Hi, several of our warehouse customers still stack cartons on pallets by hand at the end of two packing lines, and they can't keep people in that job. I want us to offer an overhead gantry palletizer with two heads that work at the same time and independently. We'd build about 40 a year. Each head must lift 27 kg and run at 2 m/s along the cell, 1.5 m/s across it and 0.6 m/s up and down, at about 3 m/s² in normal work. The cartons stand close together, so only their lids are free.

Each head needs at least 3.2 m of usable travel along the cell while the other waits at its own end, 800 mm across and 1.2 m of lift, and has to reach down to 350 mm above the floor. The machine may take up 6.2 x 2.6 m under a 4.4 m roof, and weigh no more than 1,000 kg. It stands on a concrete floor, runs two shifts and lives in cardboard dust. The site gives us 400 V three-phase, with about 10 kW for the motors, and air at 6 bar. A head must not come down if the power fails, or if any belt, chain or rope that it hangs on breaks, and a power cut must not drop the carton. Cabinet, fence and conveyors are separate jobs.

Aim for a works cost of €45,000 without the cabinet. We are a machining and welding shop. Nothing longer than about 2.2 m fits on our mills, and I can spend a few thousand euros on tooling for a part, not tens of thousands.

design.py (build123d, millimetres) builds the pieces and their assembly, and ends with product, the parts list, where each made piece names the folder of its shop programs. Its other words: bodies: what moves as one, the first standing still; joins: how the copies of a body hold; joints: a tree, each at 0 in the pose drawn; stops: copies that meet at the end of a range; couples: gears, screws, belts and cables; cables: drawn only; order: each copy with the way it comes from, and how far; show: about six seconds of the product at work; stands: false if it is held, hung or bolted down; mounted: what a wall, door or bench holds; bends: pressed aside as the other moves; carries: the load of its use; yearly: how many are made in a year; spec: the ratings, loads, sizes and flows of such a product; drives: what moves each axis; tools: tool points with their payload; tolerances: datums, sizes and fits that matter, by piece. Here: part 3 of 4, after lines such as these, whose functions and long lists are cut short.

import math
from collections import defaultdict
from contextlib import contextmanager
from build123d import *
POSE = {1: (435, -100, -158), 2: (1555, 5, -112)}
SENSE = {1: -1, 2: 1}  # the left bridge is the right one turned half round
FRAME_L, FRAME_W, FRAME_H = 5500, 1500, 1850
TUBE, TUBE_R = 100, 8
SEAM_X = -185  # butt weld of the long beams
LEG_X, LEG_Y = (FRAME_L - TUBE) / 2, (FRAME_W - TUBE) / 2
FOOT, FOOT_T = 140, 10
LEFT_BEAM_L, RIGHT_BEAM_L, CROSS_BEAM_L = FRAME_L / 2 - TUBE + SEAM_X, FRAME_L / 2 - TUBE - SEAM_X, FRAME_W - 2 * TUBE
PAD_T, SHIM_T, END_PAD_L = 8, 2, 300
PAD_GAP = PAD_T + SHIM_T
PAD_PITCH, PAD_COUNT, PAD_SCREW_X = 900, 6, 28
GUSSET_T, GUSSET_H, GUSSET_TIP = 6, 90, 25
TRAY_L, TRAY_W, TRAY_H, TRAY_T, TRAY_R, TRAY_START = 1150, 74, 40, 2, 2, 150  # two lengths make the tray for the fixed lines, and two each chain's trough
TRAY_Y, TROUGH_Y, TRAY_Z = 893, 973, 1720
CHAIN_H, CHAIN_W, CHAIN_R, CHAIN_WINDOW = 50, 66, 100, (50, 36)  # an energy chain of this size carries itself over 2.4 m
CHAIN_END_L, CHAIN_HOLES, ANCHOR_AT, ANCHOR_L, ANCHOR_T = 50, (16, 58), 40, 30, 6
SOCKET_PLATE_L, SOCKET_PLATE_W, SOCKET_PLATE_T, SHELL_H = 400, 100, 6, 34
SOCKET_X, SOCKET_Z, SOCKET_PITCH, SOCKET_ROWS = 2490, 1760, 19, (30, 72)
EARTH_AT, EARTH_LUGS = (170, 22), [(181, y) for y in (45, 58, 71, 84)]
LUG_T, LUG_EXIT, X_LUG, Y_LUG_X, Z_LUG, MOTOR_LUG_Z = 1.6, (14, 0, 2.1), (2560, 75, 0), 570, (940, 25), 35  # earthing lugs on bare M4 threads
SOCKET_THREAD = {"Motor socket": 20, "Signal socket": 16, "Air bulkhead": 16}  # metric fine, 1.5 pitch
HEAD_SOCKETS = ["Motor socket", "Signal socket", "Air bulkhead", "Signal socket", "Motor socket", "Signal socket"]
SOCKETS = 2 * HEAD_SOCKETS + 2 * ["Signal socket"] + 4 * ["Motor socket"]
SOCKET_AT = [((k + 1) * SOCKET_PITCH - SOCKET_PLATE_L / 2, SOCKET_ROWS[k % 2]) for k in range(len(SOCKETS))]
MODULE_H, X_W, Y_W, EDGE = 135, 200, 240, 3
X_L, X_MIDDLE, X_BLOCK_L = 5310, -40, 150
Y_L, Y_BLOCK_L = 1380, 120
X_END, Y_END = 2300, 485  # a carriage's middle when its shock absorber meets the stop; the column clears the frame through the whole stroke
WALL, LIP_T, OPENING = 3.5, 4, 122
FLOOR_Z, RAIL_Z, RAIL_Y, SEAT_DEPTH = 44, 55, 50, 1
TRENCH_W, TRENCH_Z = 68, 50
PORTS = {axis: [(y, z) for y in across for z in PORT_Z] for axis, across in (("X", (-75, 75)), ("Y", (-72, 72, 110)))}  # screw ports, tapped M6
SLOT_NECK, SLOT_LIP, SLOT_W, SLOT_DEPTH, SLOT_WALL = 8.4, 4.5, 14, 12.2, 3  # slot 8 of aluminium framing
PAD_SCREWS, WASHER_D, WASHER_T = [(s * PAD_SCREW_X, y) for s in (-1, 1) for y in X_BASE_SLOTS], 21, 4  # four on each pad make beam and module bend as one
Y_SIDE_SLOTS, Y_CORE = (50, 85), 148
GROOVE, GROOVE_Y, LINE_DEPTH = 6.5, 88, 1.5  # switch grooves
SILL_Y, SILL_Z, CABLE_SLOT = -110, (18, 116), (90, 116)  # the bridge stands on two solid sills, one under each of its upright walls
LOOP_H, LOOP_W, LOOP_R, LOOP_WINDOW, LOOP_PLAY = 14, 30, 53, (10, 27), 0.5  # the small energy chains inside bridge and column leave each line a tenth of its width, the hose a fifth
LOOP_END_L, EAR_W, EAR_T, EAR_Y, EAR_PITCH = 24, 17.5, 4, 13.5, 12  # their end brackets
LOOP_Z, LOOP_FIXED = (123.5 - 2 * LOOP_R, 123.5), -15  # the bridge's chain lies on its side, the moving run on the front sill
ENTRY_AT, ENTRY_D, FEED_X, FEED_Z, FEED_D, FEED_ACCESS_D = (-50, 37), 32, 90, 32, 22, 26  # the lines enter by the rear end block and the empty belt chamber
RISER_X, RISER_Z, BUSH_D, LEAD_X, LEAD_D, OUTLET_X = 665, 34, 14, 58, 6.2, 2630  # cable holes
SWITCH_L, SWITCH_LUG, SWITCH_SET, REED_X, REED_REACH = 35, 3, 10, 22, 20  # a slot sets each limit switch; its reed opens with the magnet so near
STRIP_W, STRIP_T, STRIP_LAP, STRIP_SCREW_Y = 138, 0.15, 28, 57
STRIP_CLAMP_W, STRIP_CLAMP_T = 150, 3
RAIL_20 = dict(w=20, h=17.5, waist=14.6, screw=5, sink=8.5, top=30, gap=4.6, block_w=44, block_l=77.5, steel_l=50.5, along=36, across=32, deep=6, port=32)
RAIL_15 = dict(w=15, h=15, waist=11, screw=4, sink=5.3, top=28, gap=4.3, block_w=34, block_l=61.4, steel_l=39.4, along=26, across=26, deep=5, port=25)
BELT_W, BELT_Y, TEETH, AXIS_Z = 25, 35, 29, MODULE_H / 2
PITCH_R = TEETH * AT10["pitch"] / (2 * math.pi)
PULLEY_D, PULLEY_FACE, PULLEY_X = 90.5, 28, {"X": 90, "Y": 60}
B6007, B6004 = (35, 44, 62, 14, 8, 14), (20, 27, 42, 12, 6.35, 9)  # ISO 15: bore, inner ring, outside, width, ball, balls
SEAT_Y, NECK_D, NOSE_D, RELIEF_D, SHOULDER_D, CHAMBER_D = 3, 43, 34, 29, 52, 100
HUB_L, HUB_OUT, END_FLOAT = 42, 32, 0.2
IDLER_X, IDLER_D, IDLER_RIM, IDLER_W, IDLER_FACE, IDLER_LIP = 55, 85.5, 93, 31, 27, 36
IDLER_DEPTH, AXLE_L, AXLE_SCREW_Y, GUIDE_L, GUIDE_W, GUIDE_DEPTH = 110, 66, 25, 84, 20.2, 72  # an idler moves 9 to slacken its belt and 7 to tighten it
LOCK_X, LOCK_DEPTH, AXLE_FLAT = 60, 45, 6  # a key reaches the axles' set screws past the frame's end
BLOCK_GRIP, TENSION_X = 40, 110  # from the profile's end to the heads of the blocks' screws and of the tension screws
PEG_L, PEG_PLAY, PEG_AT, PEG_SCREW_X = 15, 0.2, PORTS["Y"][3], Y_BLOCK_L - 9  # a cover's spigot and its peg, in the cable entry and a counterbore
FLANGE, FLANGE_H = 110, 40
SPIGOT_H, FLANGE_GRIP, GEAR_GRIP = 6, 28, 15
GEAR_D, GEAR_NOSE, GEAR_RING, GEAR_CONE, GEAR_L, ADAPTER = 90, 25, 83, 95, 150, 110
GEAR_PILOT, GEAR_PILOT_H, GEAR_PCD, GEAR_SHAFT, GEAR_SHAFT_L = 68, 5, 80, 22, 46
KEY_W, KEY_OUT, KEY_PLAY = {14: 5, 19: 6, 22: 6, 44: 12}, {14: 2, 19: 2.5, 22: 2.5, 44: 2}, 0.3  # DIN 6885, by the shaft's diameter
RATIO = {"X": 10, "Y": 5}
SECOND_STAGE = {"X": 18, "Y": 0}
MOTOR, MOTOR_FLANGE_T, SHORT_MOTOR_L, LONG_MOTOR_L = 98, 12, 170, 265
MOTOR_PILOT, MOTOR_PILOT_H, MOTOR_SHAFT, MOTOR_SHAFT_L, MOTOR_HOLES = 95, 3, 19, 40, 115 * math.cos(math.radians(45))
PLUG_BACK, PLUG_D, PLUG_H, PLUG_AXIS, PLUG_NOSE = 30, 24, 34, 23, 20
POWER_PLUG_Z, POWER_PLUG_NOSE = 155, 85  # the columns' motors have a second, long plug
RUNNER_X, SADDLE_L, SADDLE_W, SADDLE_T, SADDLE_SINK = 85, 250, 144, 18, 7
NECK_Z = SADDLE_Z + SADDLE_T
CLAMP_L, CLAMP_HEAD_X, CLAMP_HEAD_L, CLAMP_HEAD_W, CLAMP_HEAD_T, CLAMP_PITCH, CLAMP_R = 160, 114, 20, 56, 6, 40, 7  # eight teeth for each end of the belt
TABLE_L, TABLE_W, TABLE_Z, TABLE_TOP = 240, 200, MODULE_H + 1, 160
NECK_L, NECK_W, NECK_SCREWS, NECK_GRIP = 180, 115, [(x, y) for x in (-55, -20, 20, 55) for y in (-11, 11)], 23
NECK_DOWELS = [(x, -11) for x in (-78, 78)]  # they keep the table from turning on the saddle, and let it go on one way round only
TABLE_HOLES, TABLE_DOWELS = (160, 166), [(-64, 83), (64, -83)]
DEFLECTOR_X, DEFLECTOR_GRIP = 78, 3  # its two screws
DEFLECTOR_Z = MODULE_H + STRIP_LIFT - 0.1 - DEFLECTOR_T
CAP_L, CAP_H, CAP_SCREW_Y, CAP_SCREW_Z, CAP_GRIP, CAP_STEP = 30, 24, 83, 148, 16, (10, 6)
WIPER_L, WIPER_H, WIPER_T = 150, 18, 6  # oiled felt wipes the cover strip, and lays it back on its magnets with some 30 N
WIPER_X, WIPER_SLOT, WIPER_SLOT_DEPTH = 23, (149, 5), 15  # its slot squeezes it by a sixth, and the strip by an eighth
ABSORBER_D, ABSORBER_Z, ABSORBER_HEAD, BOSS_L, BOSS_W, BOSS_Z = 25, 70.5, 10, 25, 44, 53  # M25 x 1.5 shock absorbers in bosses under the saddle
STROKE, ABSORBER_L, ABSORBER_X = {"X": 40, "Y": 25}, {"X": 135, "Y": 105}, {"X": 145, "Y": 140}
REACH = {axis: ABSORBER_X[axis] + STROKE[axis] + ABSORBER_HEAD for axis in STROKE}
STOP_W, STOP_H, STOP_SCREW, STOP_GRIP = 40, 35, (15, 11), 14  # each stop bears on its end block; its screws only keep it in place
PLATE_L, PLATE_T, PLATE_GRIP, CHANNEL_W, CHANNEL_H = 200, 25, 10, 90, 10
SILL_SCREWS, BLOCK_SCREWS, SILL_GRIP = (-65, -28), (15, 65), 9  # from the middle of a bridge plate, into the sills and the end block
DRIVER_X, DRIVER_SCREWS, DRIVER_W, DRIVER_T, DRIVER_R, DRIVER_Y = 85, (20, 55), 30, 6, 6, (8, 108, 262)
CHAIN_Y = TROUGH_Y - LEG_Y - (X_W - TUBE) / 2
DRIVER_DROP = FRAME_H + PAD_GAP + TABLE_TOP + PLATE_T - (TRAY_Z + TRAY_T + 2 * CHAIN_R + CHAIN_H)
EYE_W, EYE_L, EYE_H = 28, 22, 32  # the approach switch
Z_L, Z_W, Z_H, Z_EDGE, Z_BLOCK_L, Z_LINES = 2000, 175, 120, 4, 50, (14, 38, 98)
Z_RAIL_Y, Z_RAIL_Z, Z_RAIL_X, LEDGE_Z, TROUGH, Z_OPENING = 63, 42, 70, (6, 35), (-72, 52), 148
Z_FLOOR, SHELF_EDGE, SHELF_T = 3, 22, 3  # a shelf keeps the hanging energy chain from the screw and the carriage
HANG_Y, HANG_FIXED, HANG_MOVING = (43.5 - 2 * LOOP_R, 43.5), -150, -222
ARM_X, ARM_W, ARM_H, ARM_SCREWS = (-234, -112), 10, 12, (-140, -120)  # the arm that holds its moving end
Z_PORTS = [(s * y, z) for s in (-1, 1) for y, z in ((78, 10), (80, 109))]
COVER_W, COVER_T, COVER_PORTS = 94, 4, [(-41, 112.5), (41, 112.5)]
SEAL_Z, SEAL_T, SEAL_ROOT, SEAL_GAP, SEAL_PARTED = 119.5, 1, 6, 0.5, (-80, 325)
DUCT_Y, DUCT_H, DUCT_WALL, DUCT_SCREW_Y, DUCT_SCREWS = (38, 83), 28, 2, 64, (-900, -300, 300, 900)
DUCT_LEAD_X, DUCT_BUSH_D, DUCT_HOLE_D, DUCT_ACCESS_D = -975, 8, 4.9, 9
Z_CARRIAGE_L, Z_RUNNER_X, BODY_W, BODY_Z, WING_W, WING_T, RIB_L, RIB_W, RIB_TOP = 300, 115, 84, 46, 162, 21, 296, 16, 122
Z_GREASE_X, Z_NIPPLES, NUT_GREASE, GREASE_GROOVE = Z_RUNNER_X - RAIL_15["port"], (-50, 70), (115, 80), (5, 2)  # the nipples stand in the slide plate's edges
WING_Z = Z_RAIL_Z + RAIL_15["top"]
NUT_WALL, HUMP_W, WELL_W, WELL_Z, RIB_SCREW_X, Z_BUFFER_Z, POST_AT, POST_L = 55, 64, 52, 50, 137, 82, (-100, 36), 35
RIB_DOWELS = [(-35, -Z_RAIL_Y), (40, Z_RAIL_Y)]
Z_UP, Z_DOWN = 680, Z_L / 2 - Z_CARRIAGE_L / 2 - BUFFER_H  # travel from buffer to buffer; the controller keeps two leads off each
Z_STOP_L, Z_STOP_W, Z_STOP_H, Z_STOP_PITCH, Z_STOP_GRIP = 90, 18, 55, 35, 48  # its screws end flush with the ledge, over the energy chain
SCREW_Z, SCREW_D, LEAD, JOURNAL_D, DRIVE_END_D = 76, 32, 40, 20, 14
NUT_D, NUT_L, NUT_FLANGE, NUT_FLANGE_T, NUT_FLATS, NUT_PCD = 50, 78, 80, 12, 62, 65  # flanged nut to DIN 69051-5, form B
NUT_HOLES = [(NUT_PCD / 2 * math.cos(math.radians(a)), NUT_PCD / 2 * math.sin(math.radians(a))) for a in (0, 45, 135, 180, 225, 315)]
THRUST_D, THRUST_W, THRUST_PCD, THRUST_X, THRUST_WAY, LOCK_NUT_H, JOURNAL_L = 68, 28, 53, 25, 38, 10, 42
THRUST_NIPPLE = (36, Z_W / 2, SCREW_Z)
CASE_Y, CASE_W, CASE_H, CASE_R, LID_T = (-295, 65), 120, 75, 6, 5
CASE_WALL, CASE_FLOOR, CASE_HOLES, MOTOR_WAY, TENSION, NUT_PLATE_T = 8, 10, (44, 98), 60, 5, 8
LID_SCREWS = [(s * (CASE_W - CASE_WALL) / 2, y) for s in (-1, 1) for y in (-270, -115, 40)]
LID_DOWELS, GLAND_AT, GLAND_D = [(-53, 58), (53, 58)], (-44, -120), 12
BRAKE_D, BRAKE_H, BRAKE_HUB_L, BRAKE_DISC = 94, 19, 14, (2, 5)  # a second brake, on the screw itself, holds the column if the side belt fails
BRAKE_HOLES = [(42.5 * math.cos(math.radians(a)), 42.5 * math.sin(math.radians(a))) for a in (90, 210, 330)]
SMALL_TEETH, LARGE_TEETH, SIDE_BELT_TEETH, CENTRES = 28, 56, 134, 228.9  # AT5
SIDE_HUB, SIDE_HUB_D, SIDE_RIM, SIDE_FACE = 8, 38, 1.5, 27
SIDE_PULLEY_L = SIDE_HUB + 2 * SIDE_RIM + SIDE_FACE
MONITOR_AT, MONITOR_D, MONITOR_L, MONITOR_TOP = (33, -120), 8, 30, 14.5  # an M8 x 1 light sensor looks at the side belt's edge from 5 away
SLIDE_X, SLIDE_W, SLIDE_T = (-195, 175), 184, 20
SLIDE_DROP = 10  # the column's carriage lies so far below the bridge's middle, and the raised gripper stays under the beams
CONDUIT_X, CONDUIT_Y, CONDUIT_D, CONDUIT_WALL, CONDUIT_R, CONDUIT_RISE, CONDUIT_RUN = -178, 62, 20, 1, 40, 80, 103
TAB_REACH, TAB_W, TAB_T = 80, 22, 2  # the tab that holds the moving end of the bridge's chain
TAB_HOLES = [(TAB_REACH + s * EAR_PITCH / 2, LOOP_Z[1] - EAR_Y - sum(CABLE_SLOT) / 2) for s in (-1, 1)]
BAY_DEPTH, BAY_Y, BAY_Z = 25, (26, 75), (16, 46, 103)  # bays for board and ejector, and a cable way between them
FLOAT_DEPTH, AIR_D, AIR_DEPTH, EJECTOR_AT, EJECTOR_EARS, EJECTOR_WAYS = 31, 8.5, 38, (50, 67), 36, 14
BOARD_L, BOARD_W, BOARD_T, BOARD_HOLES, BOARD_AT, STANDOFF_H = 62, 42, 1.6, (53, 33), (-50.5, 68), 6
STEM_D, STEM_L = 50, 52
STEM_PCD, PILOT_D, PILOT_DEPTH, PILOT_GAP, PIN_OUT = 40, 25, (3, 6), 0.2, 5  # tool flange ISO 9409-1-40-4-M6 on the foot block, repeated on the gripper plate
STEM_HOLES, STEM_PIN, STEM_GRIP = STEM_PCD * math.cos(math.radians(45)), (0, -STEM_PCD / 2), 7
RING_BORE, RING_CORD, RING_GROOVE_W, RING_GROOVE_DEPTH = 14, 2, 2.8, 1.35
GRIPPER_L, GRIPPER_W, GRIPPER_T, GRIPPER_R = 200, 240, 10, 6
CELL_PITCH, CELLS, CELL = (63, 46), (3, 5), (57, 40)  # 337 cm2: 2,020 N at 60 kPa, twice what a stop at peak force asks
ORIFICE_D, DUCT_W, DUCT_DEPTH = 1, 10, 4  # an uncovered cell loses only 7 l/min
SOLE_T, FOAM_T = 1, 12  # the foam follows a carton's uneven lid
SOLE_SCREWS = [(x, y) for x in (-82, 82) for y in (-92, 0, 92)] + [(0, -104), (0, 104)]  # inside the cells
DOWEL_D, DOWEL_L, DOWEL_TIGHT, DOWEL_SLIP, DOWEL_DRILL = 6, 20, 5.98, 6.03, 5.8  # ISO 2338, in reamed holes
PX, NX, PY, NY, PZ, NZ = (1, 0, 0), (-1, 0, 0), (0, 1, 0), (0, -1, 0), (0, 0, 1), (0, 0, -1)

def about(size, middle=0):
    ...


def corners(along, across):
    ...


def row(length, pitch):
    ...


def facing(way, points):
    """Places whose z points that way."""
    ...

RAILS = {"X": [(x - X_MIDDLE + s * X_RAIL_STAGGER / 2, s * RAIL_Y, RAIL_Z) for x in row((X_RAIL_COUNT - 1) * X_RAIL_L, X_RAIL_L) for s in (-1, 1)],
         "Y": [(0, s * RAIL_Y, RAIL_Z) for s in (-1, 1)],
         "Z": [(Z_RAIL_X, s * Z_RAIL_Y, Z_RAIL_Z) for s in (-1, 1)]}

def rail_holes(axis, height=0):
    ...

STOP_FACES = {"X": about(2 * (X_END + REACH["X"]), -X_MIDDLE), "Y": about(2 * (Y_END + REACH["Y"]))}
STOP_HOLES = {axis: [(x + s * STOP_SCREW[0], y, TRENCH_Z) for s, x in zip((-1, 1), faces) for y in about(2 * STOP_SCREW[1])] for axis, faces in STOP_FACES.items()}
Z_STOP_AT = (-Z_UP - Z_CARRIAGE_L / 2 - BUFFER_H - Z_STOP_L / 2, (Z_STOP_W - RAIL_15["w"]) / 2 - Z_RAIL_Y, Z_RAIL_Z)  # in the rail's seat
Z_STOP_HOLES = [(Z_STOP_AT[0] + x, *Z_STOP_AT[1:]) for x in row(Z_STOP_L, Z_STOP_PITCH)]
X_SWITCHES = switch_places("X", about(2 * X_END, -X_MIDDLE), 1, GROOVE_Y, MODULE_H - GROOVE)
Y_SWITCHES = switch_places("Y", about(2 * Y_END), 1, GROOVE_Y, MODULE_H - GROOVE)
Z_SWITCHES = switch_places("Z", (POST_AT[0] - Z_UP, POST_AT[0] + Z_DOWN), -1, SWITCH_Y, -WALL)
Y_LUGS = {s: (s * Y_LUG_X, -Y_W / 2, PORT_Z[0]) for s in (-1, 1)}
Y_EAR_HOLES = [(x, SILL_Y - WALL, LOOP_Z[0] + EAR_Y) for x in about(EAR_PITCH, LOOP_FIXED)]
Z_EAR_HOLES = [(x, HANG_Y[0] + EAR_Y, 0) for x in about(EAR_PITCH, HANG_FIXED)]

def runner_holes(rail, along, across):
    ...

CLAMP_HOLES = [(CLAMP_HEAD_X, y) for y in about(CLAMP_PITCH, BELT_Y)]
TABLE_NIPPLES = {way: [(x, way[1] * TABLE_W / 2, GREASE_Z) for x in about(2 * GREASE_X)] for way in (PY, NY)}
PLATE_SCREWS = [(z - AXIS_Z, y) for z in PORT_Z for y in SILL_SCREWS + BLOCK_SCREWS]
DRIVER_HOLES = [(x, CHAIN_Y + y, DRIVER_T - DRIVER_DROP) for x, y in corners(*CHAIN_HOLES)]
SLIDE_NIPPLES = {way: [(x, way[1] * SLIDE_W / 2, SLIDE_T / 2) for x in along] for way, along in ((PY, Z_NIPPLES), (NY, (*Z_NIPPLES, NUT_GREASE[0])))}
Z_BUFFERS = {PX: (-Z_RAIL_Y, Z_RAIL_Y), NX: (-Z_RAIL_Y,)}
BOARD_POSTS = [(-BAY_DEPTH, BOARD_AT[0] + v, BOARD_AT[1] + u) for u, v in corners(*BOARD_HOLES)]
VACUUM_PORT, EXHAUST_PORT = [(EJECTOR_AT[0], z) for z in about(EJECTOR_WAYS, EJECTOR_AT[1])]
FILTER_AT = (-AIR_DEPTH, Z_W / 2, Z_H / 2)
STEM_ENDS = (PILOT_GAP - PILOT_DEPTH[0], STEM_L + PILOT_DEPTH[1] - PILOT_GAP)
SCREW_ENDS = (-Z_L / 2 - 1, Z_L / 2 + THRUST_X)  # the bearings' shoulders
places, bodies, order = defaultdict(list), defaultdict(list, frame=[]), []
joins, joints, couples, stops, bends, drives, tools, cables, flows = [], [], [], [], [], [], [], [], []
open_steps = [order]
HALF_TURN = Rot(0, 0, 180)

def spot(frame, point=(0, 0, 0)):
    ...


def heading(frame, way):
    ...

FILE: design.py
class Station:
    """A frame of reference on one body: it places copies, and notes the step that brings each in."""

    def __init__(self, frame, body):
        self.frame, self.body = frame, body

    def at(self, place=Location(), body=None):
        return Station(self.frame * place, body or self.body)

    def lay(self, piece, *where):
        names = []
        for place in where or [Location()]:
            places[piece].append(self.frame * (place if isinstance(place, Location) else Pos(*place)))
            names.append(f"{piece}-{len(places[piece])}")
        bodies[self.body] += names
        return names

    def step(self, names, way, travel=300):
        if way is None:
            open_steps[-1].append({"put": names})
        elif isinstance(way, str):
            open_steps[-1].append({"put": names, "in_place": way})
        elif isinstance(way, list):
            open_steps[-1].append({"put": names, "path": [heading(self.frame, move) for move in way]})
        else:
            open_steps[-1].append({"put": names, "from": heading(self.frame, way), "travel": travel})
        return names

    def put(self, piece, way, *where, travel=300):
        return self.step(self.lay(piece, *where), way, travel)

    def screw(self, piece, way, points, travel=200):
        return self.put(piece, way, *facing(way, points), travel=travel)

    @contextmanager
    def group(self, name, way, travel=400):
        open_steps.append([])
        yield
        steps = open_steps.pop()
        open_steps[-1].append({"group": name, "steps": steps})
        self.step(["@" + name], way, travel)

    def hinge(self, name):
        """A body that turns about this frame's z."""
        joints.append({"name": name, "type": "hinge", "on": self.body, "moves": name, "at": spot(self.frame), "axis": heading(self.frame, PZ)})
        return self.at(body=name)


def join(how, first, *others):
    joins.extend([first, other, how] for other in others)


def fit_bearing(size, inner, outer, z, way):
    return inner.step(inner.lay(f"Bearing {size} inner ring", (0, 0, z)) + outer.lay(f"Bearing {size} outer ring", (0, 0, z)), way)


def fit_dowels(station, host, points, face, out=DOWEL_L / 2, way=PZ):
    pins = station.screw("Dowel pin", way, [(x, y, face + way[2] * (out - DOWEL_L)) for x, y in points])
    join("press", host, *pins)
    return pins


def fit_runners(station, axis, along, across, z):
    """Their grease ports face the carriage's middle."""
    station.put(f"{axis} runner block", NZ, *[Location((x, y, z), (0, 0, 180 * (x < 0))) for x, y in corners(2 * along, 2 * across)])


def fit_lug(station, name, way, point, toward):
    """An earthing lug on a screw of its own; its lead leaves toward that side."""
    lugs[name] = station.at(Plane(point, x_dir=toward, z_dir=way).location)
    lugs[name].put("Earth lug", PZ, travel=20)
    lugs[name].screw("Screw M4x8", PZ, [(0, 0, LUG_T)], 20)


def fit_switches(station, seats, ways):
    for seat, way in zip(seats, ways):
        station.put("Limit switch", way, seat, travel=400)
        station.at(seat).screw("Screw M3x6", PZ, [(0, 0, SWITCH_LUG)], 60)


WORLD = Station(Location(), "frame")
PAD_X = row((PAD_COUNT - 1) * PAD_PITCH, PAD_PITCH)
MODULE_Y = {"front": -LEG_Y + (X_W - TUBE) / 2, "rear": LEG_Y + (X_W - TUBE) / 2}
MODULE_Z = FRAME_H + PAD_GAP
BRIDGE_Y, BRIDGE_Z = sum(MODULE_Y.values()) / 2, MODULE_Z + TABLE_TOP + PLATE_T + Y_W / 2
SOCKET_FRAME = Pos(SOCKET_X, FRAME_W / 2, SOCKET_Z)
X_TRAVEL = {1: [-X_END - POSE[1][0], X_END - 2 * REACH["X"] - POSE[1][0]], 2: [2 * REACH["X"] - X_END - POSE[2][0], X_END - POSE[2][0]]}
CHAIN_LEVELS = about(2 * CHAIN_R, TRAY_Z + TRAY_T + CHAIN_H / 2 + CHAIN_R)
MOVING_END = {n: POSE[n][0] + SENSE[n] * DRIVER_X for n in POSE}  # of each energy chain
FIXED_END = {n: MOVING_END[n] + sum(X_TRAVEL[n]) / 2 for n in POSE}


def fit_tray(start, brackets):
    """Two lengths, butt welded. Gives the first."""
    trays = []
    for along in (0, TRAY_L):
        trays += start.put("Cable tray", PZ, (along, 0, 0))
        middle = spot(start.frame, (along + TRAY_L / 2, 0, 0))[0]
        join("weld", trays[-1], *[bracket for x, bracket in zip(PAD_X, brackets) if abs(x - middle) < TRAY_L / 2])
    join("weld", *trays)
    return trays[0]


def build_frame():
    """MAG welded in a jig."""
    legs = {}
    for x, y in corners(2 * LEG_X, 2 * LEG_Y):
        foot, = WORLD.put("Foot plate", PZ if legs else None, (x, y, 0))
        legs[x, y], = WORLD.put("Leg", PZ, Location((x, y, FOOT_T), (0, -90, 0)))
        join("weld", foot, legs[x, y])
    level, beams = FRAME_H - TUBE / 2, {}
    for x in about(2 * LEG_X):
        beams[x], = WORLD.put("Cross beam", PZ, Location((x, -math.copysign(CROSS_BEAM_L / 2, x), level), (0, 0, math.copysign(90, x))))
        join("weld", beams[x], legs[x, -LEG_Y], legs[x, LEG_Y])
    brackets = []
    for y, middle in zip(about(2 * LEG_Y), MODULE_Y.values()):
        left, = WORLD.put("Left beam", PZ, (SEAM_X - LEFT_BEAM_L, y, level))
        right, = WORLD.put("Right beam", PZ, (SEAM_X, y, level))
        join("weld", left, legs[-LEG_X, y], right)
        join("weld", right, legs[LEG_X, y])
        for x in about(2 * LEG_X):
            join("weld", *WORLD.put("End pad", PZ, (x, y, FRAME_H)), legs[x, y])
        pads = WORLD.put("Pad", PZ, *[(x, middle, FRAME_H) for x in PAD_X])
        brackets = WORLD.put("Tray bracket" if y > 0 else "Gusset", PY, *facing(PX, [(x - GUSSET_T / 2, y + TUBE / 2, FRAME_H) for x in PAD_X]))
        for x, pad, bracket in zip(PAD_X, pads, brackets):
            join("weld", left if x < SEAM_X else right, pad, bracket)
            join("weld", pad, bracket)
    fit_tray(WORLD.at(Pos(TRAY_START, TRAY_Y, TRAY_Z)), brackets)
    for n, sense in SENSE.items():
        trough = WORLD.at(Location((FIXED_END[n], TROUGH_Y, TRAY_Z), (0, 0, 90 - 90 * sense)))
        join("weld", fit_tray(trough.at(Pos(-ANCHOR_AT, 0, 0)), brackets), *trough.put("Chain anchor", NZ, (0, 0, -ANCHOR_T)))
        trough.put("Chain end", PZ, (0, 0, TRAY_T + CHAIN_H / 2))
        trough.screw("Screw M5x60, thread lock", PZ, [(x, y, TRAY_T + CHAIN_H) for x, y in corners(*CHAIN_HOLES)])
    panel = WORLD.at(SOCKET_FRAME)
    join("weld", *panel.put("Socket plate", NZ), right)
    for kind in SOCKET_THREAD:
        panel.put(kind, PZ, *[(*point, SOCKET_PLATE_T) for k, point in zip(SOCKETS, SOCKET_AT) if k == kind], travel=40)
    panel.put("Earth stud", NZ, (*EARTH_AT, 0))
    for name, point in zip(("front", "rear", 1, 2), EARTH_LUGS):
        fit_lug(panel, ("plate", name), NZ, (*point, 0), PX)


def build_saddle(carriage, name, axis, way, travel):
    """A saddle on four runner blocks, slid onto the rails from their end. Gives its belt clamp and the rods of its shock absorbers."""
    with carriage.group(f"{name} saddle", way, travel):
        saddle, = carriage.put("Saddle", None)
        fit_dowels(carriage, saddle, NECK_DOWELS, NECK_Z)
        fit_runners(carriage, axis, RUNNER_X, RAIL_Y, RAIL_Z)
        carriage.screw("Screw M5x16", PZ, [(x, y, NECK_Z - SADDLE_SINK) for x, y in runner_holes(RAIL_20, RUNNER_X, RAIL_Y)])
        clamp, = carriage.put("Belt clamp", PZ, (0, BELT_Y, 0))
        carriage.screw("Screw M8x20, thread lock", PZ, [(x, y, NECK_Z + CLAMP_HEAD_T) for x, y in CLAMP_HOLES])
        buffers = {}
        for s in (-1, 1):
            mouth = carriage.at(*facing((s, 0, 0), [(s * ABSORBER_X[axis], 0, ABSORBER_Z)]))
            _, buffers[s] = mouth.step(mouth.lay(f"{axis} shock absorber") + mouth.lay(f"{axis} shock absorber rod"), PZ)
    return clamp, buffers


def build_idler(block, name, y):
    axle = block.at(facing(PY, [(IDLER_X, y, AXIS_Z)])[0])
    wheel = axle.hinge(f"{name} idler")
    with block.group(f"{name} idler", NX):
        roller, = wheel.put("Idler roller", None)
        rings = [fit_bearing(6004, axle, wheel, z, PZ) for z in (-B6004[3], 0)]
        wheel.put("Bore circlip", PZ, (0, 0, B6004[3]))
        pin, = axle.put("Idler axle", PZ)
        for inner, outer in rings:
            join("press", outer, roller)
            join("press", inner, pin)
        for way in (PZ, NZ):
            axle.screw("Circlip", way, [(0, 0, way[2] * B6004[3])])
    block.screw("Screw M6x65", PX, [(TENSION_X, y + s * AXLE_SCREW_Y, AXIS_Z) for s in (-1, 1)])
    block.screw("Set screw M6x12, thread lock", NZ, [(LOCK_X, y + s * AXLE_SCREW_Y, AXIS_Z - AXLE_FLAT - 12) for s in (-1, 1)])
    return roller


def fit_motor(seat, turning, axis, way):
    """Case and rotor, with the flange's face on the seat's z = 0."""
    return seat.step(seat.lay(f"{axis} motor") + seat.at(body=turning.body).lay(f"{axis} motor rotor"), way)


def fasten_motor(seat, piece, z, nose):
    """Its four screws and its plug. Gives the plug's mouth."""
    seat.screw("Screw M8x30", PZ, [(x, y, MOTOR_FLANGE_T) for x, y in corners(MOTOR_HOLES, MOTOR_HOLES)], 400)
    seat.screw(piece, PX, [(MOTOR / 2, 0, z)], 40)
    return seat.at(Pos(MOTOR / 2 + PLUG_AXIS, 0, z - nose))


def build_drive(block, name, axis, side, width, plug_turn):
    """Pulley, bearings, flange, gearbox and motor on one side of a drive block."""
    middle = block.at(facing((0, side, 0), [(PULLEY_X[axis], 0, AXIS_Z)])[0])
    shaft = middle.hinge(f"{name} pulley")
    with middle.group(f"{name} pulley", PZ):
        spindle, = shaft.put(f"{axis} pulley shaft", None)
        shaft.put("Pulley key", PX)
        pulley, = shaft.put("Drive pulley", NZ, (0, 0, BELT_Y))
        inside = fit_bearing(6007, shaft, middle, SEAT_Y, NZ)
        outside = fit_bearing(6007, shaft, middle, width / 2 - SPIGOT_H - END_FLOAT, PZ)
    face, gear = middle.at(Pos(0, 0, width / 2)), middle.at(Pos(0, 0, width / 2 + FLANGE_H))
    inlet = gear.at(Pos(0, 0, SECOND_STAGE[axis]))
    rotor = inlet.hinge(f"{name} rotor")
    with middle.group(f"{name} gearbox", PZ):
        face.put("Bearing flange", None)
        case = gear.lay(f"{axis} gearbox nose") + gear.lay(f"{axis} gearbox ring") + inlet.lay(f"{axis} gearbox adapter")
        output, hub = gear.at(body=shaft.body).lay(f"{axis} gearbox output") + rotor.lay(f"{axis} gearbox input", Rot(0, 0, plug_turn))
        gear.step(case + [output, hub], PZ)
        face.screw("Screw M6x25", NZ, [(x, y, FLANGE_H - GEAR_GRIP) for x, y in GEAR_HOLES])
    for x, y in corners(MOTOR_HOLES, MOTOR_HOLES):
        face.put("Screw M6x40", [(0, 0, 60), (4 * x, 4 * y, 0)], (x, y, FLANGE_GRIP))
    join("press", spindle, pulley, inside[0], outside[0])
    length = {"X": SHORT_MOTOR_L, "Y": LONG_MOTOR_L}[axis]
    seat = inlet.at(Location((0, 0, GEAR_L), (0, 0, plug_turn)))
    motor = fit_motor(seat, rotor, axis, PZ)
    plugs[name] = fasten_motor(seat, "Motor plug", length - PLUG_BACK, PLUG_NOSE)
    join("clamp", hub, motor[1])
    couples.append({"follows": rotor.body, "drive": shaft.body, "ratio": RATIO[axis], "between": [hub, output], "unit": True})
    return pulley, motor


GEAR_HOLES = [(s * GEAR_PCD / 2, 0) for s in (-1, 1)] + [(0, s * GEAR_PCD / 2) for s in (-1, 1)]
plugs, lugs, motors = {}, {}, defaultdict(list)


def build_belt_module(module, profile, label, axis, riders, strip_piece, switches):
    """riders: joint, body, place along the module, side of its belt, sense of the joint along x, turn of the motor's plug."""
    length, width, stop_pieces = {"X": (X_L, X_W, ("Idler end stop", "Drive end stop")), "Y": (Y_L, Y_W, 2 * ["End stop"])}[axis]
    for seat in RAILS[axis]:
        module.put(f"{axis} rail", PZ, seat)
    module.screw("Screw M5x20", PZ, rail_holes(axis, RAIL_20["h"] - RAIL_20["sink"]))
    tapes = module.put(f"{axis} magnetic tape", PZ, (0, 0, MODULE_H), Pos(0, 0, MODULE_H) * HALF_TURN)
    join("glue", profile, *tapes)
    carriages, clamps, buffers, rollers, tables, guides = {}, {}, {}, {}, [], []
    for joint, body, x, side, _, _ in riders:
        carriages[joint] = module.at(Location((x, 0, 0), (0, 0, 90 - 90 * side)), body)
        clamps[joint], ends = build_saddle(carriages[joint], f"{joint}{label}", axis, (side, 0, 0), length / 2 - x + 250)
        buffers[joint] = {s: ends[s * side] for s in (-1, 1)}
    blocks = [module.put(piece, PZ, Location((x, 0, TRENCH_Z), (0, 0, turn)))[0] for piece, x, turn in zip(stop_pieces, STOP_FACES[axis], (180, 0))]
    module.screw("Screw M5x20", PZ, [(x, y, z + STOP_GRIP) for x, y, z in STOP_HOLES[axis]])
    tail, head = module.at(Pos(-length / 2, 0, 0) * HALF_TURN), module.at(Pos(length / 2, 0, 0))
    with tail.group(f"{riders[0][0]}{label} idler block", PX):
        tail.put(f"{axis} idler block", None)
        for joint, _, _, side, _, _ in riders:
            rollers[joint] = build_idler(tail, f"{joint}{label}", -side * BELT_Y)
    head.put(f"{axis} drive block", PX)
    for station in (tail, head):
        station.screw("Screw M6x55", PX, [(BLOCK_GRIP, y if station is head else -y, z) for y, z in PORTS[axis]])
    for joint, _, _, side, sense, plug_turn in riders:
        name, carriage = f"{joint}{label}", carriages[joint]
        first = len(couples)
        pulley, motor = build_drive(head, name, axis, side, width, plug_turn)
        motors[joint].append(motor)
        belt, = head.put(f"{axis} belt", "threaded", *facing(PY, [(PULLEY_X[axis], side * BELT_Y, AXIS_Z)]))
        couples.insert(first, {"follows": f"{name} pulley", "drive": joint, "ratio": side * sense * math.degrees(1 / PITCH_R), "between": [pulley, clamps[joint]], "belt": belt})
        couples.append({"follows": f"{name} idler", "drive": f"{name} pulley", "between": [rollers[joint], pulley], "belt": belt})
        with carriage.group(f"{name} table", PZ):
            table, = carriage.put("Carriage table", None)
            join("glue", table, *carriage.put("Magnet", NZ, (0, side * switches[0][1], TABLE_Z)))
            if label != " rear":  # a bridge is dowelled at the front only; with it as the gauge, the rear module is aligned in its pads' slots
                fit_dowels(carriage, table, TABLE_DOWELS, TABLE_TOP)
            for way, points in TABLE_NIPPLES.items():
                carriage.screw("Grease nipple", way, points)
            tables.append(table)
            guides += carriage.put("Strip deflector", PZ, (0, 0, DEFLECTOR_Z))
            carriage.screw("Button screw M4x10, thread lock", PZ, [(s * DEFLECTOR_X, 0, DEFLECTOR_Z + DEFLECTOR_GRIP) for s in (-1, 1)])
        carriage.screw("Screw M8x40", PZ, [(x, y, NECK_Z + NECK_GRIP) for x, y in NECK_SCREWS])
    strip, = module.put(strip_piece, PZ, (0, 0, MODULE_H))
    for station in (tail, head):
        station.put("Strip clamp", PZ, (STRIP_LAP / 2, 0, MODULE_H + STRIP_T))
        station.screw("Button screw M4x10, thread lock", PZ, [(STRIP_LAP / 2, s * STRIP_SCREW_Y, MODULE_H + STRIP_T + STRIP_CLAMP_T) for s in (-1, 1)])
    for joint, carriage in carriages.items():
        for k, turn in enumerate((Location(), HALF_TURN), 1):
            cap = carriage.at(turn * Pos(TABLE_L / 2, 0, 0))
            with cap.group(f"{joint}{label} cap {k}", PZ):
                cap.put("Carriage cap", None)
                wiper, = cap.put("Strip wiper", NZ, *facing(PX, [(WIPER_X - WIPER_T / 2, 0, MODULE_H + STRIP_T)]), travel=40)
            bends.append([wiper, strip])
            cap.screw("Screw M4x25, thread lock", PX, [(CAP_GRIP, s * CAP_SCREW_Y, CAP_SCREW_Z) for s in (-1, 1)], 60)
    bends.extend([strip, other] for other in tables + (guides if axis == "Y" else []))
    fit_switches(module, [Pos(*point) for point in switches], [PZ, PZ])
    return buffers, dict(zip((-1, 1), blocks))


def build_x_module(label):
    module = WORLD.at(Pos(X_MIDDLE, MODULE_Y[label], MODULE_Z))
    fixings = [(x + u - X_MIDDLE, y) for x in PAD_X for u, y in PAD_SCREWS]
    outer = -1 if label == "front" else 1
    riders = [(f"x{n}", f"bridge {n}", POSE[n][0] - X_MIDDLE, side, 1, -90 * side) for n, side in ((1, outer), (2, -outer))]
    WORLD.put("Shim", PZ, *[(x, MODULE_Y[label], FRAME_H + PAD_T) for x in PAD_X])
    with module.group(f"{label} module", PZ):
        profile, = module.put("X profile", None)
        join("snap", *module.screw("Small cable bush", PY, [(OUTLET_X, X_W / 2, AXIS_Z)]), profile)
        for x, y in sorted(fixings, key=lambda point: abs(point[0])):
            module.put("Slot nut", PX if x > 0 else NX, *facing(NZ, [(x, y, SLOT_LIP)]), travel=X_L / 2 - abs(x) + 30)
        fit_lug(module, label, NZ, X_LUG, PX if label == "front" else PY)
        ends = build_belt_module(module, profile, " " + label, "X", riders, "X cover strip", X_SWITCHES)
    module.screw("Washer", NZ, [(x, y, -PAD_GAP) for x, y in fixings])
    module.screw("Screw M8x25", NZ, [(x, y, -PAD_GAP - WASHER_T) for x, y in fixings])
    return module, ends


Y_STRIPS = {1: "Left Y cover strip", 2: "Right Y cover strip"}
BRIDGE_ENDS = {1: ("Drive end cover", "Y idler block"), 2: ("Idler end cover", "Y drive block")}  # front and rear


def build_bridge(n):
    x, y, _ = POSE[n]
    sense, body = SENSE[n], f"bridge {n}"
    module = WORLD.at(Plane((x - sense * AXIS_Z, BRIDGE_Y, BRIDGE_Z), x_dir=(0, sense, 0), z_dir=(sense, 0, 0)).location, body)
    seats = [WORLD.at(Location((x, MODULE_Y[label], MODULE_Z + TABLE_TOP), (0, 0, turn)), body) for label, turn in (("front", 180), ("rear", 0))]
    with WORLD.group(body, PZ):
        profile, = module.put("Y profile", None)
        for piece, way, point in (("Cable sleeve", PY, (RISER_X, Y_W / 2, RISER_Z)), ("Lead sleeve", NY, (FEED_X, -WALL / 2, RISER_Z)), ("Large cable bush", NY, (FEED_X, -Y_CORE / 2 - WALL, FEED_Z))):
            join("snap", *module.screw(piece, way, [point], Y_W), profile)
        module.put("Loop end", NX, Plane((LOOP_FIXED, SILL_Y, LOOP_Z[0]), x_dir=PX, z_dir=PY).location, travel=Y_L / 2 + 30)
        module.screw("Screw M3x8, thread lock", NY, Y_EAR_HOLES)
        fit_lug(module, n, NY, Y_LUGS[sense], PZ)
        buffers, blocks = build_belt_module(module, profile, "", "Y", [(f"y{n}", f"slide {n}", slide_place(n), 1, sense, 90 - 90 * sense)], Y_STRIPS[n], Y_SWITCHES)
        end, (cover, rear_block) = Y_L / 2 + Y_BLOCK_L, BRIDGE_ENDS[n]
        join("snap", *module.screw("Entry bush", (sense, 0, 0), [(sense * end, *ENTRY_AT)]), f"{rear_block}-{n}")
        module.at(Location((-sense * end, 0, 0), (0, 0, 90 + 90 * sense))).put(cover, PX)
        module.screw("Set screw M6x12, thread lock", NZ, [(-sense * (Y_L / 2 + PEG_SCREW_X), ENTRY_AT[0], ENTRY_AT[1] - (ENTRY_D - PEG_PLAY) / 2 - 12)])
        for seat in seats:
            seat.put("Bridge plate", NZ)
            seat.screw("Screw M8x20, thread lock", NZ, [(u, v, PLATE_T - SILL_GRIP) for u, v in PLATE_SCREWS])
    for seat in seats:
        seat.screw("Screw M8x25", PZ, [(u, v, PLATE_GRIP) for u, v in corners(*TABLE_HOLES)], 800)
    driver = seats[1].at(Pos(sense * DRIVER_X, 0, PLATE_T))
    with driver.group(f"driver {n}", (sense, 0, 0), 200):
        driver.put("Chain driver", None)
        driver.put("Chain end", NZ, (0, CHAIN_Y, -DRIVER_DROP - CHAIN_H / 2))
        driver.screw("Screw M5x60, thread lock", NZ, [(u, v, -DRIVER_DROP - CHAIN_H) for u, v, _ in DRIVER_HOLES])
    driver.screw("Driver screw M5x16, thread lock", PZ, [(0, v, DRIVER_T) for v in DRIVER_SCREWS], 800)
    if n == 2:  # it sees the other bridge's end block 330 before the absorbers meet, and stops both bridges
        eye = seats[1].at(Pos(-DRIVER_X, 0, PLATE_T))
        eye.put("Approach switch", NX)
        eye.screw("Driver screw M5x16, thread lock", PZ, [(0, v, DRIVER_T) for v in DRIVER_SCREWS], 800)
        plugs["approach"] = eye.at(Pos(0, (sum(DRIVER_SCREWS) + EYE_L) / 2, EYE_H - 8))
    travel = [-Y_END - y + BRIDGE_Y, Y_END - y + BRIDGE_Y]
    joints.append({"name": f"y{n}", "type": "slide", "on": body, "moves": f"slide {n}", "at": spot(module.frame, (slide_place(n), 0, AXIS_Z)), "axis": PY, "range": travel})
    stops.extend({"joint": f"y{n}", "at": at, "between": [buffers[f"y{n}"][s * sense], blocks[s * sense]]} for s, at in zip((-1, 1), travel))
    return module

def slide_place(n):
    """Where a slide stands along its bridge module."""
    return (POSE[n][1] - BRIDGE_Y) * SENSE[n]


def build_foot(foot):
    foot.put("Foot block", None)
    foot.screw("Vacuum filter", PY, [FILTER_AT])
    foot.screw("Silencer", NX, [(-Z_BLOCK_L, *EXHAUST_PORT)])
    foot.put("Ejector", PX, EJECTOR_FRAME)
    foot.at(EJECTOR_FRAME).screw("Screw M4x16", PZ, [(x, 0, 8) for x in about(EJECTOR_EARS)])
    foot.screw("Standoff M3x6", PX, BOARD_POSTS)
    foot.put("Distribution board", PX, BOARD_FRAME)
    foot.screw("Screw M3x6", PX, [(x + STANDOFF_H + BOARD_T, y, z) for x, y, z in BOARD_POSTS])


BOARD_FRAME = Plane((STANDOFF_H - BAY_DEPTH, *BOARD_AT), x_dir=NZ, z_dir=PX).location
EJECTOR_FRAME = Plane((-BAY_DEPTH, *EJECTOR_AT), x_dir=PZ, z_dir=PX).location


def fit_pulley(hub, piece, bore, way):
    """Keyed, with a set screw on the key."""
    pulley, = hub.put(piece, way)
    hub.screw("Set screw M4x8, thread lock", PX, [(bore / 2 + KEY_OUT[bore] + 8, 0, SIDE_HUB / 2)], 20)
    return pulley


def build_side_drive(case, spindle, n):
    """case: on the screw's axis at the top of the head block, z up."""
    fit_dowels(case, *case.put("Side drive housing", PZ), LID_DOWELS, CASE_H, LID_T)
    case.screw("Screw M6x25", PZ, [(x, y, CASE_FLOOR) for x, y in corners(*CASE_HOLES)])
    shoulder = THRUST_X + JOURNAL_L - Z_BLOCK_L
    large = fit_pulley(case.at(Plane((0, 0, shoulder + SIDE_PULLEY_L), x_dir=NY, z_dir=NZ).location, spindle.body), "Screw pulley", DRIVE_END_D, NZ)
    case.put("Belt monitor", NZ, (*MONITOR_AT, 0), travel=60)
    case.screw("Brake gland", NZ, [(*GLAND_AT, 0)], 60)
    case.put("Nut plate", PZ, (0, -CENTRES, CASE_FLOOR))
    seat = case.at(Plane((0, -CENTRES, 0), x_dir=(-SENSE[n], 0, 0), z_dir=NZ).location)  # both motors have their plugs to the left
    rotor = seat.hinge(f"z{n} rotor")
    with seat.group(f"z{n} motor", [(0, 0, 70), (0, -300 * SENSE[n], 0)]):
        motor = fit_motor(seat, rotor, "Z", None)
        small = fit_pulley(rotor.at(*facing(NZ, [(0, 0, SIDE_HUB - shoulder)])), "Motor pulley", MOTOR_SHAFT, PZ)
    plugs[f"z{n}"] = fasten_motor(seat, "Power plug", POWER_PLUG_Z, POWER_PLUG_NOSE)
    plugs[f"z{n} encoder"] = seat.at(Plane((MOTOR / 2, 0, LONG_MOTOR_L - PLUG_BACK), x_dir=(0, 0, SENSE[n]), z_dir=PX).location)
    plugs[f"z{n} encoder"].put("Encoder plug", PZ, travel=40)
    fit_lug(seat, ("motor", n), PX, (MOTOR / 2, 0, MOTOR_LUG_Z), (0, SENSE[n], 0))
    motors[f"z{n}"].append(motor)
    belt, = case.put("Side belt", "threaded", Location((0, 0, shoulder + SIDE_RIM + SIDE_FACE / 2), (0, 0, 90)))
    couples.append({"follows": rotor.body, "drive": spindle.body, "between": [small, large], "belt": belt})
    with case.group(f"z{n} brake", PZ):  # before the lid comes off, the column is lowered onto its buffers
        case.put("Side drive lid", None, (0, 0, CASE_H))
        brake = case.at(Pos(0, 0, CASE_H - BRAKE_H))
        brake.step(brake.lay("Screw brake") + brake.at(body=spindle.body).lay("Screw brake disc", Rot(0, 0, -90)), NZ)
        case.screw("Button screw M4x12, thread lock", PZ, [(x, y, CASE_H + LID_T) for x, y in BRAKE_HOLES])
    plugs[f"z{n} brake"] = case
    case.screw("Button screw M4x12, thread lock", PZ, [(x, y, CASE_H + LID_T) for x, y in LID_SCREWS])


def build_gripper(foot, n):
    plate = foot.at(Plane((-Z_BLOCK_L - STEM_L - GRIPPER_T, 0, Z_H / 2), x_dir=NZ, z_dir=PX).location)  # its underside, z up
    neck = plate.at(Pos(0, 0, GRIPPER_T))
    with plate.group(f"gripper {n}", NZ):
        stem, = neck.put("Gripper stem", None)
        for way, tip, face in zip((NZ, PZ), STEM_ENDS, (0, STEM_L)):
            neck.put("O-ring", way, (0, 0, tip + way[2] * (PILOT_GAP - RING_GROOVE_DEPTH) / 2))
            fit_dowels(neck, stem, [STEM_PIN], face, PIN_OUT, way)
        chamber, = plate.put("Gripper plate", NZ)
        sole, = plate.put("Orifice plate", NZ, (0, 0, -SOLE_T))
        plate.screw("Screw M3x6, thread lock", NZ, [(x, y, -SOLE_T) for x, y in SOLE_SCREWS])
        foam, = plate.put("Foam pad", NZ, (0, 0, -SOLE_T - FOAM_T))
    plate.screw("Screw M6x70", NZ, [(x, y, GRIPPER_T - STEM_GRIP) for x, y in corners(STEM_HOLES, STEM_HOLES)])
    join("glue", sole, chamber, foam)  # flange sealant round the ducts, and the foam's adhesive back
    tools.append({"on": foam, "at": spot(plate.frame, (0, 0, -SOLE_T - FOAM_T)), "payload_kg": PAYLOAD})
    flows.append({"of": "air", "bar": VACUUM, "in": spot(plate.frame, (*CELL_PITCH, DUCT_DEPTH / 2)), "out": spot(foot.frame, (-BAY_DEPTH - 2, *VACUUM_PORT)), "bore": ORIFICE_D})


PAYLOAD = 27  # kg; 30 with the gripper
VACUUM = 0.6  # bar under the air outside


def build_column(bridge, n):
    lift, end = POSE[n][2], Z_CARRIAGE_L / 2
    slide = bridge.at(Plane((slide_place(n), -SLIDE_DROP, TABLE_TOP + SLIDE_T + RIB_TOP), x_dir=PY, z_dir=NZ).location, f"slide {n}")
    column = slide.at(Pos(lift, 0, 0), f"column {n}")
    head, foot = column.at(Pos(Z_L / 2, 0, 0)), column.at(Pos(-Z_L / 2, 0, 0))
    with slide.group(f"slide plate {n}", NZ):
        plate = slide.at(Pos(0, 0, RIB_TOP))
        plate.put("Slide plate", None)
        for way, points in SLIDE_NIPPLES.items():
            plate.screw("Grease nipple", way, points)
    slide.screw("Screw M8x25", NZ, [(x + SLIDE_DROP, y, RIB_TOP + SLIDE_T - PLATE_GRIP) for y, x in corners(*TABLE_HOLES)])
    travel = [-Z_DOWN - lift, Z_UP - lift]
    joints.append({"name": f"z{n}", "type": "slide", "on": slide.body, "moves": column.body, "at": spot(slide.frame, (0, 0, SCREW_Z)), "axis": PZ, "range": travel})
    axis = column.at(facing(PX, [(0, 0, SCREW_Z)])[0])
    spindle = axis.hinge(f"z{n} screw")
    with column.group(column.body, NZ, 200):
        profile, = column.put("Z profile", None)
        join("snap", *column.screw("Lead bush", NZ, [(DUCT_LEAD_X, DUCT_SCREW_Y, 0)]), profile)
        fit_lug(column, ("column", n), NY, (Z_LUG[0], -Z_W / 2, Z_LUG[1]), PX)
        column.put("Loop end", NX, Location((HANG_FIXED, HANG_Y[0], Z_FLOOR), (0, 0, 180)), travel=Z_L / 2)
        column.screw("Screw M3x8, thread lock", NZ, Z_EAR_HOLES)
        column.put("Z rail", PZ, *RAILS["Z"])
        column.screw("Screw M4x16", PZ, rail_holes("Z", RAIL_15["h"] - RAIL_15["sink"]))
        stop, = column.put("Z stop", PZ, Z_STOP_AT)
        column.screw("Screw M6x55", PZ, [(x, y, z + Z_STOP_GRIP) for x, y, z in Z_STOP_HOLES])
        with slide.group(f"z{n} carriage", PX, Z_L + 100):
            carriage, = slide.put("Z carriage", None)
            dowels = fit_dowels(slide, carriage, RIB_DOWELS, RIB_TOP)
            slide.screw("Set screw M6x12, thread lock", NY, [(NUT_GREASE[0], -WING_W / 2, NUT_GREASE[1])])  # plugs the nut's grease drilling
            fit_runners(slide, "Z", Z_RUNNER_X, Z_RAIL_Y, Z_RAIL_Z)
            arm = slide.at(Pos(0, HANG_Y[1] - EAR_Y, BODY_Z - ARM_H))
            arm.put("Loop arm", NZ, (0, 0, ARM_H / 2))
            arm.screw("Screw M4x25, thread lock", NZ, [(x, 0, 0) for x in ARM_SCREWS])
            arm.put("Loop end", NZ, Location((HANG_MOVING, EAR_Y, 0), (0, 180, 0)))
            arm.screw("Screw M3x16, thread lock", PZ, [(x, 0, ARM_H) for x in about(EAR_PITCH, HANG_MOVING)])
            slide.screw("Screw M4x25, thread lock", PZ, [(x, y, WING_Z + WING_T) for x, y in runner_holes(RAIL_15, Z_RUNNER_X, Z_RAIL_Y)])
            upper, lower = [slide.screw("Buffer", way, [(way[0] * end, y, Z_BUFFER_Z) for y in ys])[0] for way, ys in Z_BUFFERS.items()]
            join("glue", *slide.screw("Standoff M5x35", NZ, [(*POST_AT, BODY_Z)]), *slide.screw("Magnet", NZ, [(*POST_AT, BODY_Z - POST_L)]))
            shaft, nut = slide.step(spindle.lay("Ball screw", HALF_TURN) + slide.lay("Ball nut", *facing(PX, [(end, 0, SCREW_Z)])), PX, Z_L)
            slide.screw("Button screw M8x25, thread lock", PX, [(end + NUT_FLANGE_T, y, SCREW_Z + z) for y, z in NUT_HOLES], Z_L / 2)  # low heads leave the buffers their stroke
            for k in (1, 2):  # their outer rings float in the foot block
                join("press", fit_bearing(6004, spindle, axis, SCREW_ENDS[0] - k * B6004[3], NZ)[0], shaft)
            spindle.screw("Circlip", NZ, [(0, 0, SCREW_ENDS[0] - 2 * B6004[3])])
        with column.group(f"z{n} cover", PZ):
            cover, = column.put("Z cover", None)
            lips = column.put("Sealing lip", PZ, (0, 0, SEAL_Z), Location((0, 0, SEAL_Z), (180, 0, 0)))
        join("glue", cover, *lips)
        bends.extend([lip, other] for lip in lips for other in (carriage, *dowels, f"Conduit-{n}"))
        block, = head.put("Head block", PX)
        head.screw("Grease nipple", PY, [THRUST_NIPPLE])
        with foot.group(f"foot {n}", NX):
            build_foot(foot)
        for station, way in ((head, PX), (foot, NX)):
            station.screw("Screw M6x55", way, [(way[0] * BLOCK_GRIP, y, z) for y, z in Z_PORTS + COVER_PORTS])
        fit_bearing("2068", spindle, axis, SCREW_ENDS[1], PZ)
        axis.screw("Screw M6x40", PZ, [(x * THRUST_PCD / GEAR_PCD, y * THRUST_PCD / GEAR_PCD, SCREW_ENDS[1] + THRUST_W) for x, y in GEAR_HOLES])
        spindle.put("Lock nut", PZ, (0, 0, SCREW_ENDS[1] + THRUST_W))
        build_side_drive(head.at(Plane((Z_BLOCK_L, 0, SCREW_Z), x_dir=NZ, z_dir=PX).location), spindle, n)
        column.put("Switch duct", NZ)
        column.screw("Button screw M4x8, thread lock", NZ, [(x, DUCT_SCREW_Y, -DUCT_WALL) for x in DUCT_SCREWS])
        fit_switches(column, [seat * HALF_TURN for seat in facing(NZ, Z_SWITCHES)], [NX, PX])
    ribs = slide.screw("Screw M8x25", PZ, [(x, y, RIB_TOP + PLATE_GRIP) for x, y in corners(2 * RIB_SCREW_X, 2 * Z_RAIL_Y)])
    bends.extend([lip, screw] for lip in lips for screw in ribs)
    elbow = slide.at(Pos(CONDUIT_X, CONDUIT_Y, CONDUIT_Z))
    tab = elbow.at(Plane((SILL_Y + LOOP_PLAY - TAB_T + SLIDE_DROP - CONDUIT_X, 0, CONDUIT_RUN), x_dir=NY, z_dir=PX).location)
    tab.put("Loop end", [(0, -LOOP_H - 1.25, 0), (0, 0, -100)], (TAB_REACH, TAB_HOLES[0][1] + EAR_Y, TAB_T))
    with elbow.group(f"conduit {n}", PZ, 100):
        conduit, = elbow.put("Conduit", None)
        join("weld", conduit, *tab.put("Conduit tab", PX))
        join("glue", conduit, *elbow.screw("Conduit bush", NZ, [(0, 0, 0)]), *elbow.screw("Conduit bush", PX, [(CONDUIT_RISE, 0, CONDUIT_RUN)]))
    order[-1]["turn"] = {"at": spot(slide.frame, (CONDUIT_X, CONDUIT_Y, 0)), "axis": heading(slide.frame, PZ), "angle": -90}  # swung up into the bridge's slot
    tab.screw("Screw M3x6, thread lock", NZ, [(x, y, 0) for x, y in TAB_HOLES], 60)
    slide.screw("Set screw M6x12, thread lock", PY, [(CONDUIT_X, CONDUIT_Y + CONDUIT_D / 2 + 12, RIB_TOP + SLIDE_T / 2)])
    couples.insert(0, {"follows": spindle.body, "drive": f"z{n}", "ratio": 360 / LEAD, "between": [shaft, nut], "unit": True})
    stops.extend([{"joint": f"z{n}", "at": travel[0], "between": [block, upper]}, {"joint": f"z{n}", "at": travel[1], "between": [stop, lower]}])
    build_gripper(foot, n)
    return slide, column


CONDUIT_Z = TABLE_TOP + SLIDE_T + RIB_TOP - sum(CABLE_SLOT) / 2 - CONDUIT_RUN

build_frame()
for n, other in ((1, 2), (2, 1)):  # a bridge has its whole travel when the other stands at its own end
    joints.append({"name": f"x{n}", "type": "slide", "on": "frame", "moves": f"bridge {n}", "at": [POSE[n][0], BRIDGE_Y, MODULE_Z + AXIS_Z], "axis": PX,
                   "range": X_TRAVEL[n], "after": {f"x{other}": X_TRAVEL[other][other - 1]}})
(front, (x_buffers, x_stops)), (rear, _) = build_x_module("front"), build_x_module("rear")
stops += [{"joint": "x1", "at": X_TRAVEL[1][0], "between": [x_buffers["x1"][-1], x_stops[-1]]}, {"joint": "x2", "at": X_TRAVEL[2][1], "between": [x_buffers["x2"][1], x_stops[1]]}]
bridges = {n: build_bridge(n) for n in POSE}
heads = {n: build_column(bridges[n], n) for n in POSE}
WORLD.at(body="column 2").put("Carton", NZ, tools[1]["at"])


# ---------------------------------------------------------------- wiring

# The fixed runs are tied to the frame. Every run that moves lies in an energy chain, bends at 7.5 diameters or more, and is tied to both end brackets.
# A cable is drawn as one strand, whatever its cores, and a chain as a plain tube of its height; ties aren't drawn

# Diameter and finish
HYBRID, POWER, FEEDBACK, HOSE = (9, "dark grey rubber"), (7, "dark grey rubber"), (6, "dark grey rubber"), (6, "black plastic")
SIGNAL, PIGTAIL, SENSOR, EARTH = (5, "grey rubber"), (4, "grey rubber"), (2.5, "grey rubber"), (4, "green rubber")
CHAIN, LOOP = (CHAIN_H, "black plastic"), (LOOP_H, "black plastic")
# The column's lines: place across the long chain; place in a round bundle; place across a small chain
COLUMN_LINES = [(POWER, 7, (4.3, 0), 9.2), (FEEDBACK, 0, (-1.2, 4.6), 2.2), (HOSE, -6.5, (-1.2, -4.6), -4.3), (SIGNAL, -12.5, (-5, 0), -10.3)]
Y_MOTOR_LANE, EARTH_LANE, Y_SWITCH_LANES, APPROACH_LANE, PAIR = 15.5, 22.5, (-16.7, -19.6), -22.5, (-1.4, 1.4)
MOTOR_LANE, MOTOR_LANE_PITCH, RISER_TOP = LEG_X - TUBE / 2 - 6, 11, (-20, 0, -90)  # the X motors' cables: beside the cross beam, and their upper bend from the plug's mouth
BUNDLE_Y, EARTH_INSET, SWITCH_INSET = (LEG_Y + 40, LEG_Y - 40), 7, 12  # over the rear beam the leads to the front gather beside those cables, beyond the right column's reach
ENCODER_RUN = 50  # the leads of a column's encoder plug turn upward here, clear of the slide's cap
LEAST_BEND = 3.2  # diameters
GAP_LEVEL, CHANNEL_LEVEL = FRAME_H + PAD_GAP / 2, MODULE_Z + TABLE_TOP + CHANNEL_H / 2
BOARD_PLUGS = {"trunk": (BOARD_L / 2, 0), "ejector": (6, 14), "lower limit": (-8, 14), "upper limit": (-17, 14), "belt monitor": (18, 14)}


def lay_cable(kind, *way):
    """way: (station, point) or (station, point, radius) for each end and corner."""
    d, finish = kind
    points = [Vector(spot(station.frame, point)) for station, point, *_ in way]
    runs = [(b - a).normalized() for a, b in zip(points, points[1:])]
    through = [(way[0][0].body, points[0], runs[0])]
    for (station, _, *given), corner, a, b in zip(way[1:], points[1:], runs, runs[1:]):
        radius, half = given[0] if given else LEAST_BEND * d, math.radians(a.get_angle(b)) / 2
        reach = max(radius * math.tan(half), d)
        if (corner - a * reach - through[-1][1]).length > 1:
            through.append((station.body, corner - a * reach, a))
        if half > 0.4:
            through.append((station.body, corner + (b - a).normalized() * radius * (1 / math.cos(half) - 1), (a + b).normalized()))
        through.append((station.body, corner + b * reach, b))
    through.append((way[-1][0].body, points[-1], runs[-1]))
    cables.append({"d": d, "finish": finish, "through": [[body, [round(v, 2) for v in point], [round(v, 3) for v in run]] for body, point, run in through]})


def via(station, *points):
    return [(station, point) for point in points]


def from_socket(k, level):
    x, y, z = spot(SOCKET_FRAME, (*SOCKET_AT[k], SOCKET_PLATE_T + SHELL_H))
    return via(WORLD, (x, y, z), (x, y, level))


def chain_way(n, across=0):
    """From the trough's inner end round the rolling bend to the bridge's driver. The two chains face away from each other."""
    sense, riding, y, (low, high) = SENSE[n], WORLD.at(body=f"bridge {n}"), TROUGH_Y + across, CHAIN_LEVELS
    anchor, driver = [end[n] + sense * CHAIN_END_L / 2 for end in (FIXED_END, MOVING_END)]
    bend = driver + X_TRAVEL[n][n - 1] / 2 + sense * (STROKE["X"] / 2 + CHAIN_R)
    return [(WORLD, (anchor, y, low)), (riding, (bend, y, low), CHAIN_R), (riding, (bend, y, high), CHAIN_R), (riding, (driver, y, high))]


def to_bridge(n, socket, lane, x, level):
    """From one of the head's sockets, or its earthing lug, along the tray and through the chain, then up behind the bridge's end."""
    y, layer = TRAY_Y - SENSE[n] * lane, 10 * n - 5
    floor, high = TRAY_Z + TRAY_T + layer, FRAME_H - 25 + layer
    if socket is None:
        start = from_plate_lug(n, y) + via(WORLD, (TRAY_START + 2 * TRAY_L + 40, y, floor))
    else:
        start = from_socket(len(HEAD_SOCKETS) * (n - 1) + socket, high) + via(WORLD, (PAD_X[-1] + 20, y, high), (PAD_X[-1] - 200, y, floor))
    turn = (50, -150) if n == 1 else (-lane, -lane)
    return [*start, *via(WORLD, (TRAY_START - 30, y, floor), (turn[0], y, CHAIN_LEVELS[0]), (turn[1], TROUGH_Y + lane, CHAIN_LEVELS[0])), *chain_way(n, lane)[1:3],
            *via(WORLD.at(body=f"bridge {n}"), (x, TROUGH_Y + lane, CHAIN_LEVELS[1]), (x, TROUGH_Y + lane, level))]


def from_lug(name, run=16):
    return via(lugs[name], LUG_EXIT, (LUG_EXIT[0] + run, 0, LUG_EXIT[2]))


def from_plate_lug(name, y):
    way = from_lug(("plate", name), 20)
    x, _, z = spot(way[-1][0].frame, way[-1][1])
    return way + via(WORLD, (x, y, z))


def into_bridge(n, socket, lane, y, z):
    """On through the rear end block, into the profile's empty belt chamber."""
    x, _, level = spot(bridges[n].frame, (0, y, z))
    return to_bridge(n, socket, lane, x, level) + via(bridges[n], (SENSE[n] * (Y_L / 2 + 60), y, z))


def from_switch(module, seat, level):
    """Along the groove, and slanting down through its floor."""
    x, y, z = seat
    middle = z - SLOT_WALL / 2
    return via(module, (x + SWITCH_L, y, z + SWITCH_LUG), *[(x + LEAD_X + (middle - height) / 2, y, height) for height in (z + SWITCH_LUG, level)])


def wire_frame():
    risers = {name: spot(plugs[name].frame, RISER_TOP) for name in ("x1 front", "x2 front", "x2 rear", "x1 rear")}

    def beside_beam(y, inset=0):
        """From the rear beam toward y, tied to the right cross beam; the lanes close up where a motor's cable leaves."""
        passed = [v for _, v, _ in risers.values() if y < v < LEG_Y]
        lanes = [*enumerate(passed, 1), (len(passed), BUNDLE_Y[1])]
        return [(MOTOR_LANE - j * MOTOR_LANE_PITCH - inset, v, GAP_LEVEL) for j, v in lanes[::-1] if y < v]

    def to_front(x, y, inset):
        """A thin lead joins that bundle from x, and leaves it at y."""
        way = beside_beam(y, inset)
        return via(WORLD, (x, BUNDLE_Y[0], GAP_LEVEL), *way, (way[-1][0], y, GAP_LEVEL))

    for k, (name, (_, y, z)) in enumerate(risers.items(), len(SOCKETS) - len(risers)):  # under the modules, and up close beside the motor
        lay_cable(HYBRID, *from_socket(k, GAP_LEVEL), *via(WORLD, *beside_beam(y), (MOTOR_LANE, y, GAP_LEVEL), (MOTOR_LANE, y, z)), *via(plugs[name], (0, 0, -PLUG_NOSE), (0, 0, 0)))
    for k, module in enumerate((rear, front), 2 * len(HEAD_SOCKETS)):
        for seat, apart in zip(X_SWITCHES, PAIR):
            x, y, outside = OUTLET_X - apart, GROOVE_Y - 2 + apart, X_W / 2 + 12
            end = [(WORLD, (u - apart, v, w)) for _, (u, v, w) in from_socket(k, GAP_LEVEL)[::-1]]
            along = to_front(SOCKET_X + SOCKET_AT[k][0] - apart, X_W - LEG_Y, SWITCH_INSET + apart)[::-1] if module is front else []
            lay_cable(SENSOR, *from_switch(module, seat, AXIS_Z), *via(module, (x, y, AXIS_Z), (x, outside, AXIS_Z), (x, outside, -PAD_GAP / 2)), *along, *end)
    for label, y, beside in (("front", 875, 86), ("rear", 865, 100)):
        x = LEG_X - TUBE / 2 - beside
        along = to_front(x, MODULE_Y[label] + X_LUG[1], EARTH_INSET) if label == "front" else []
        lay_cable(EARTH, *from_plate_lug(label, y), *via(WORLD, (x, y, SOCKET_Z + 30), (x, y, GAP_LEVEL)), *along, *from_lug(label)[::-1])
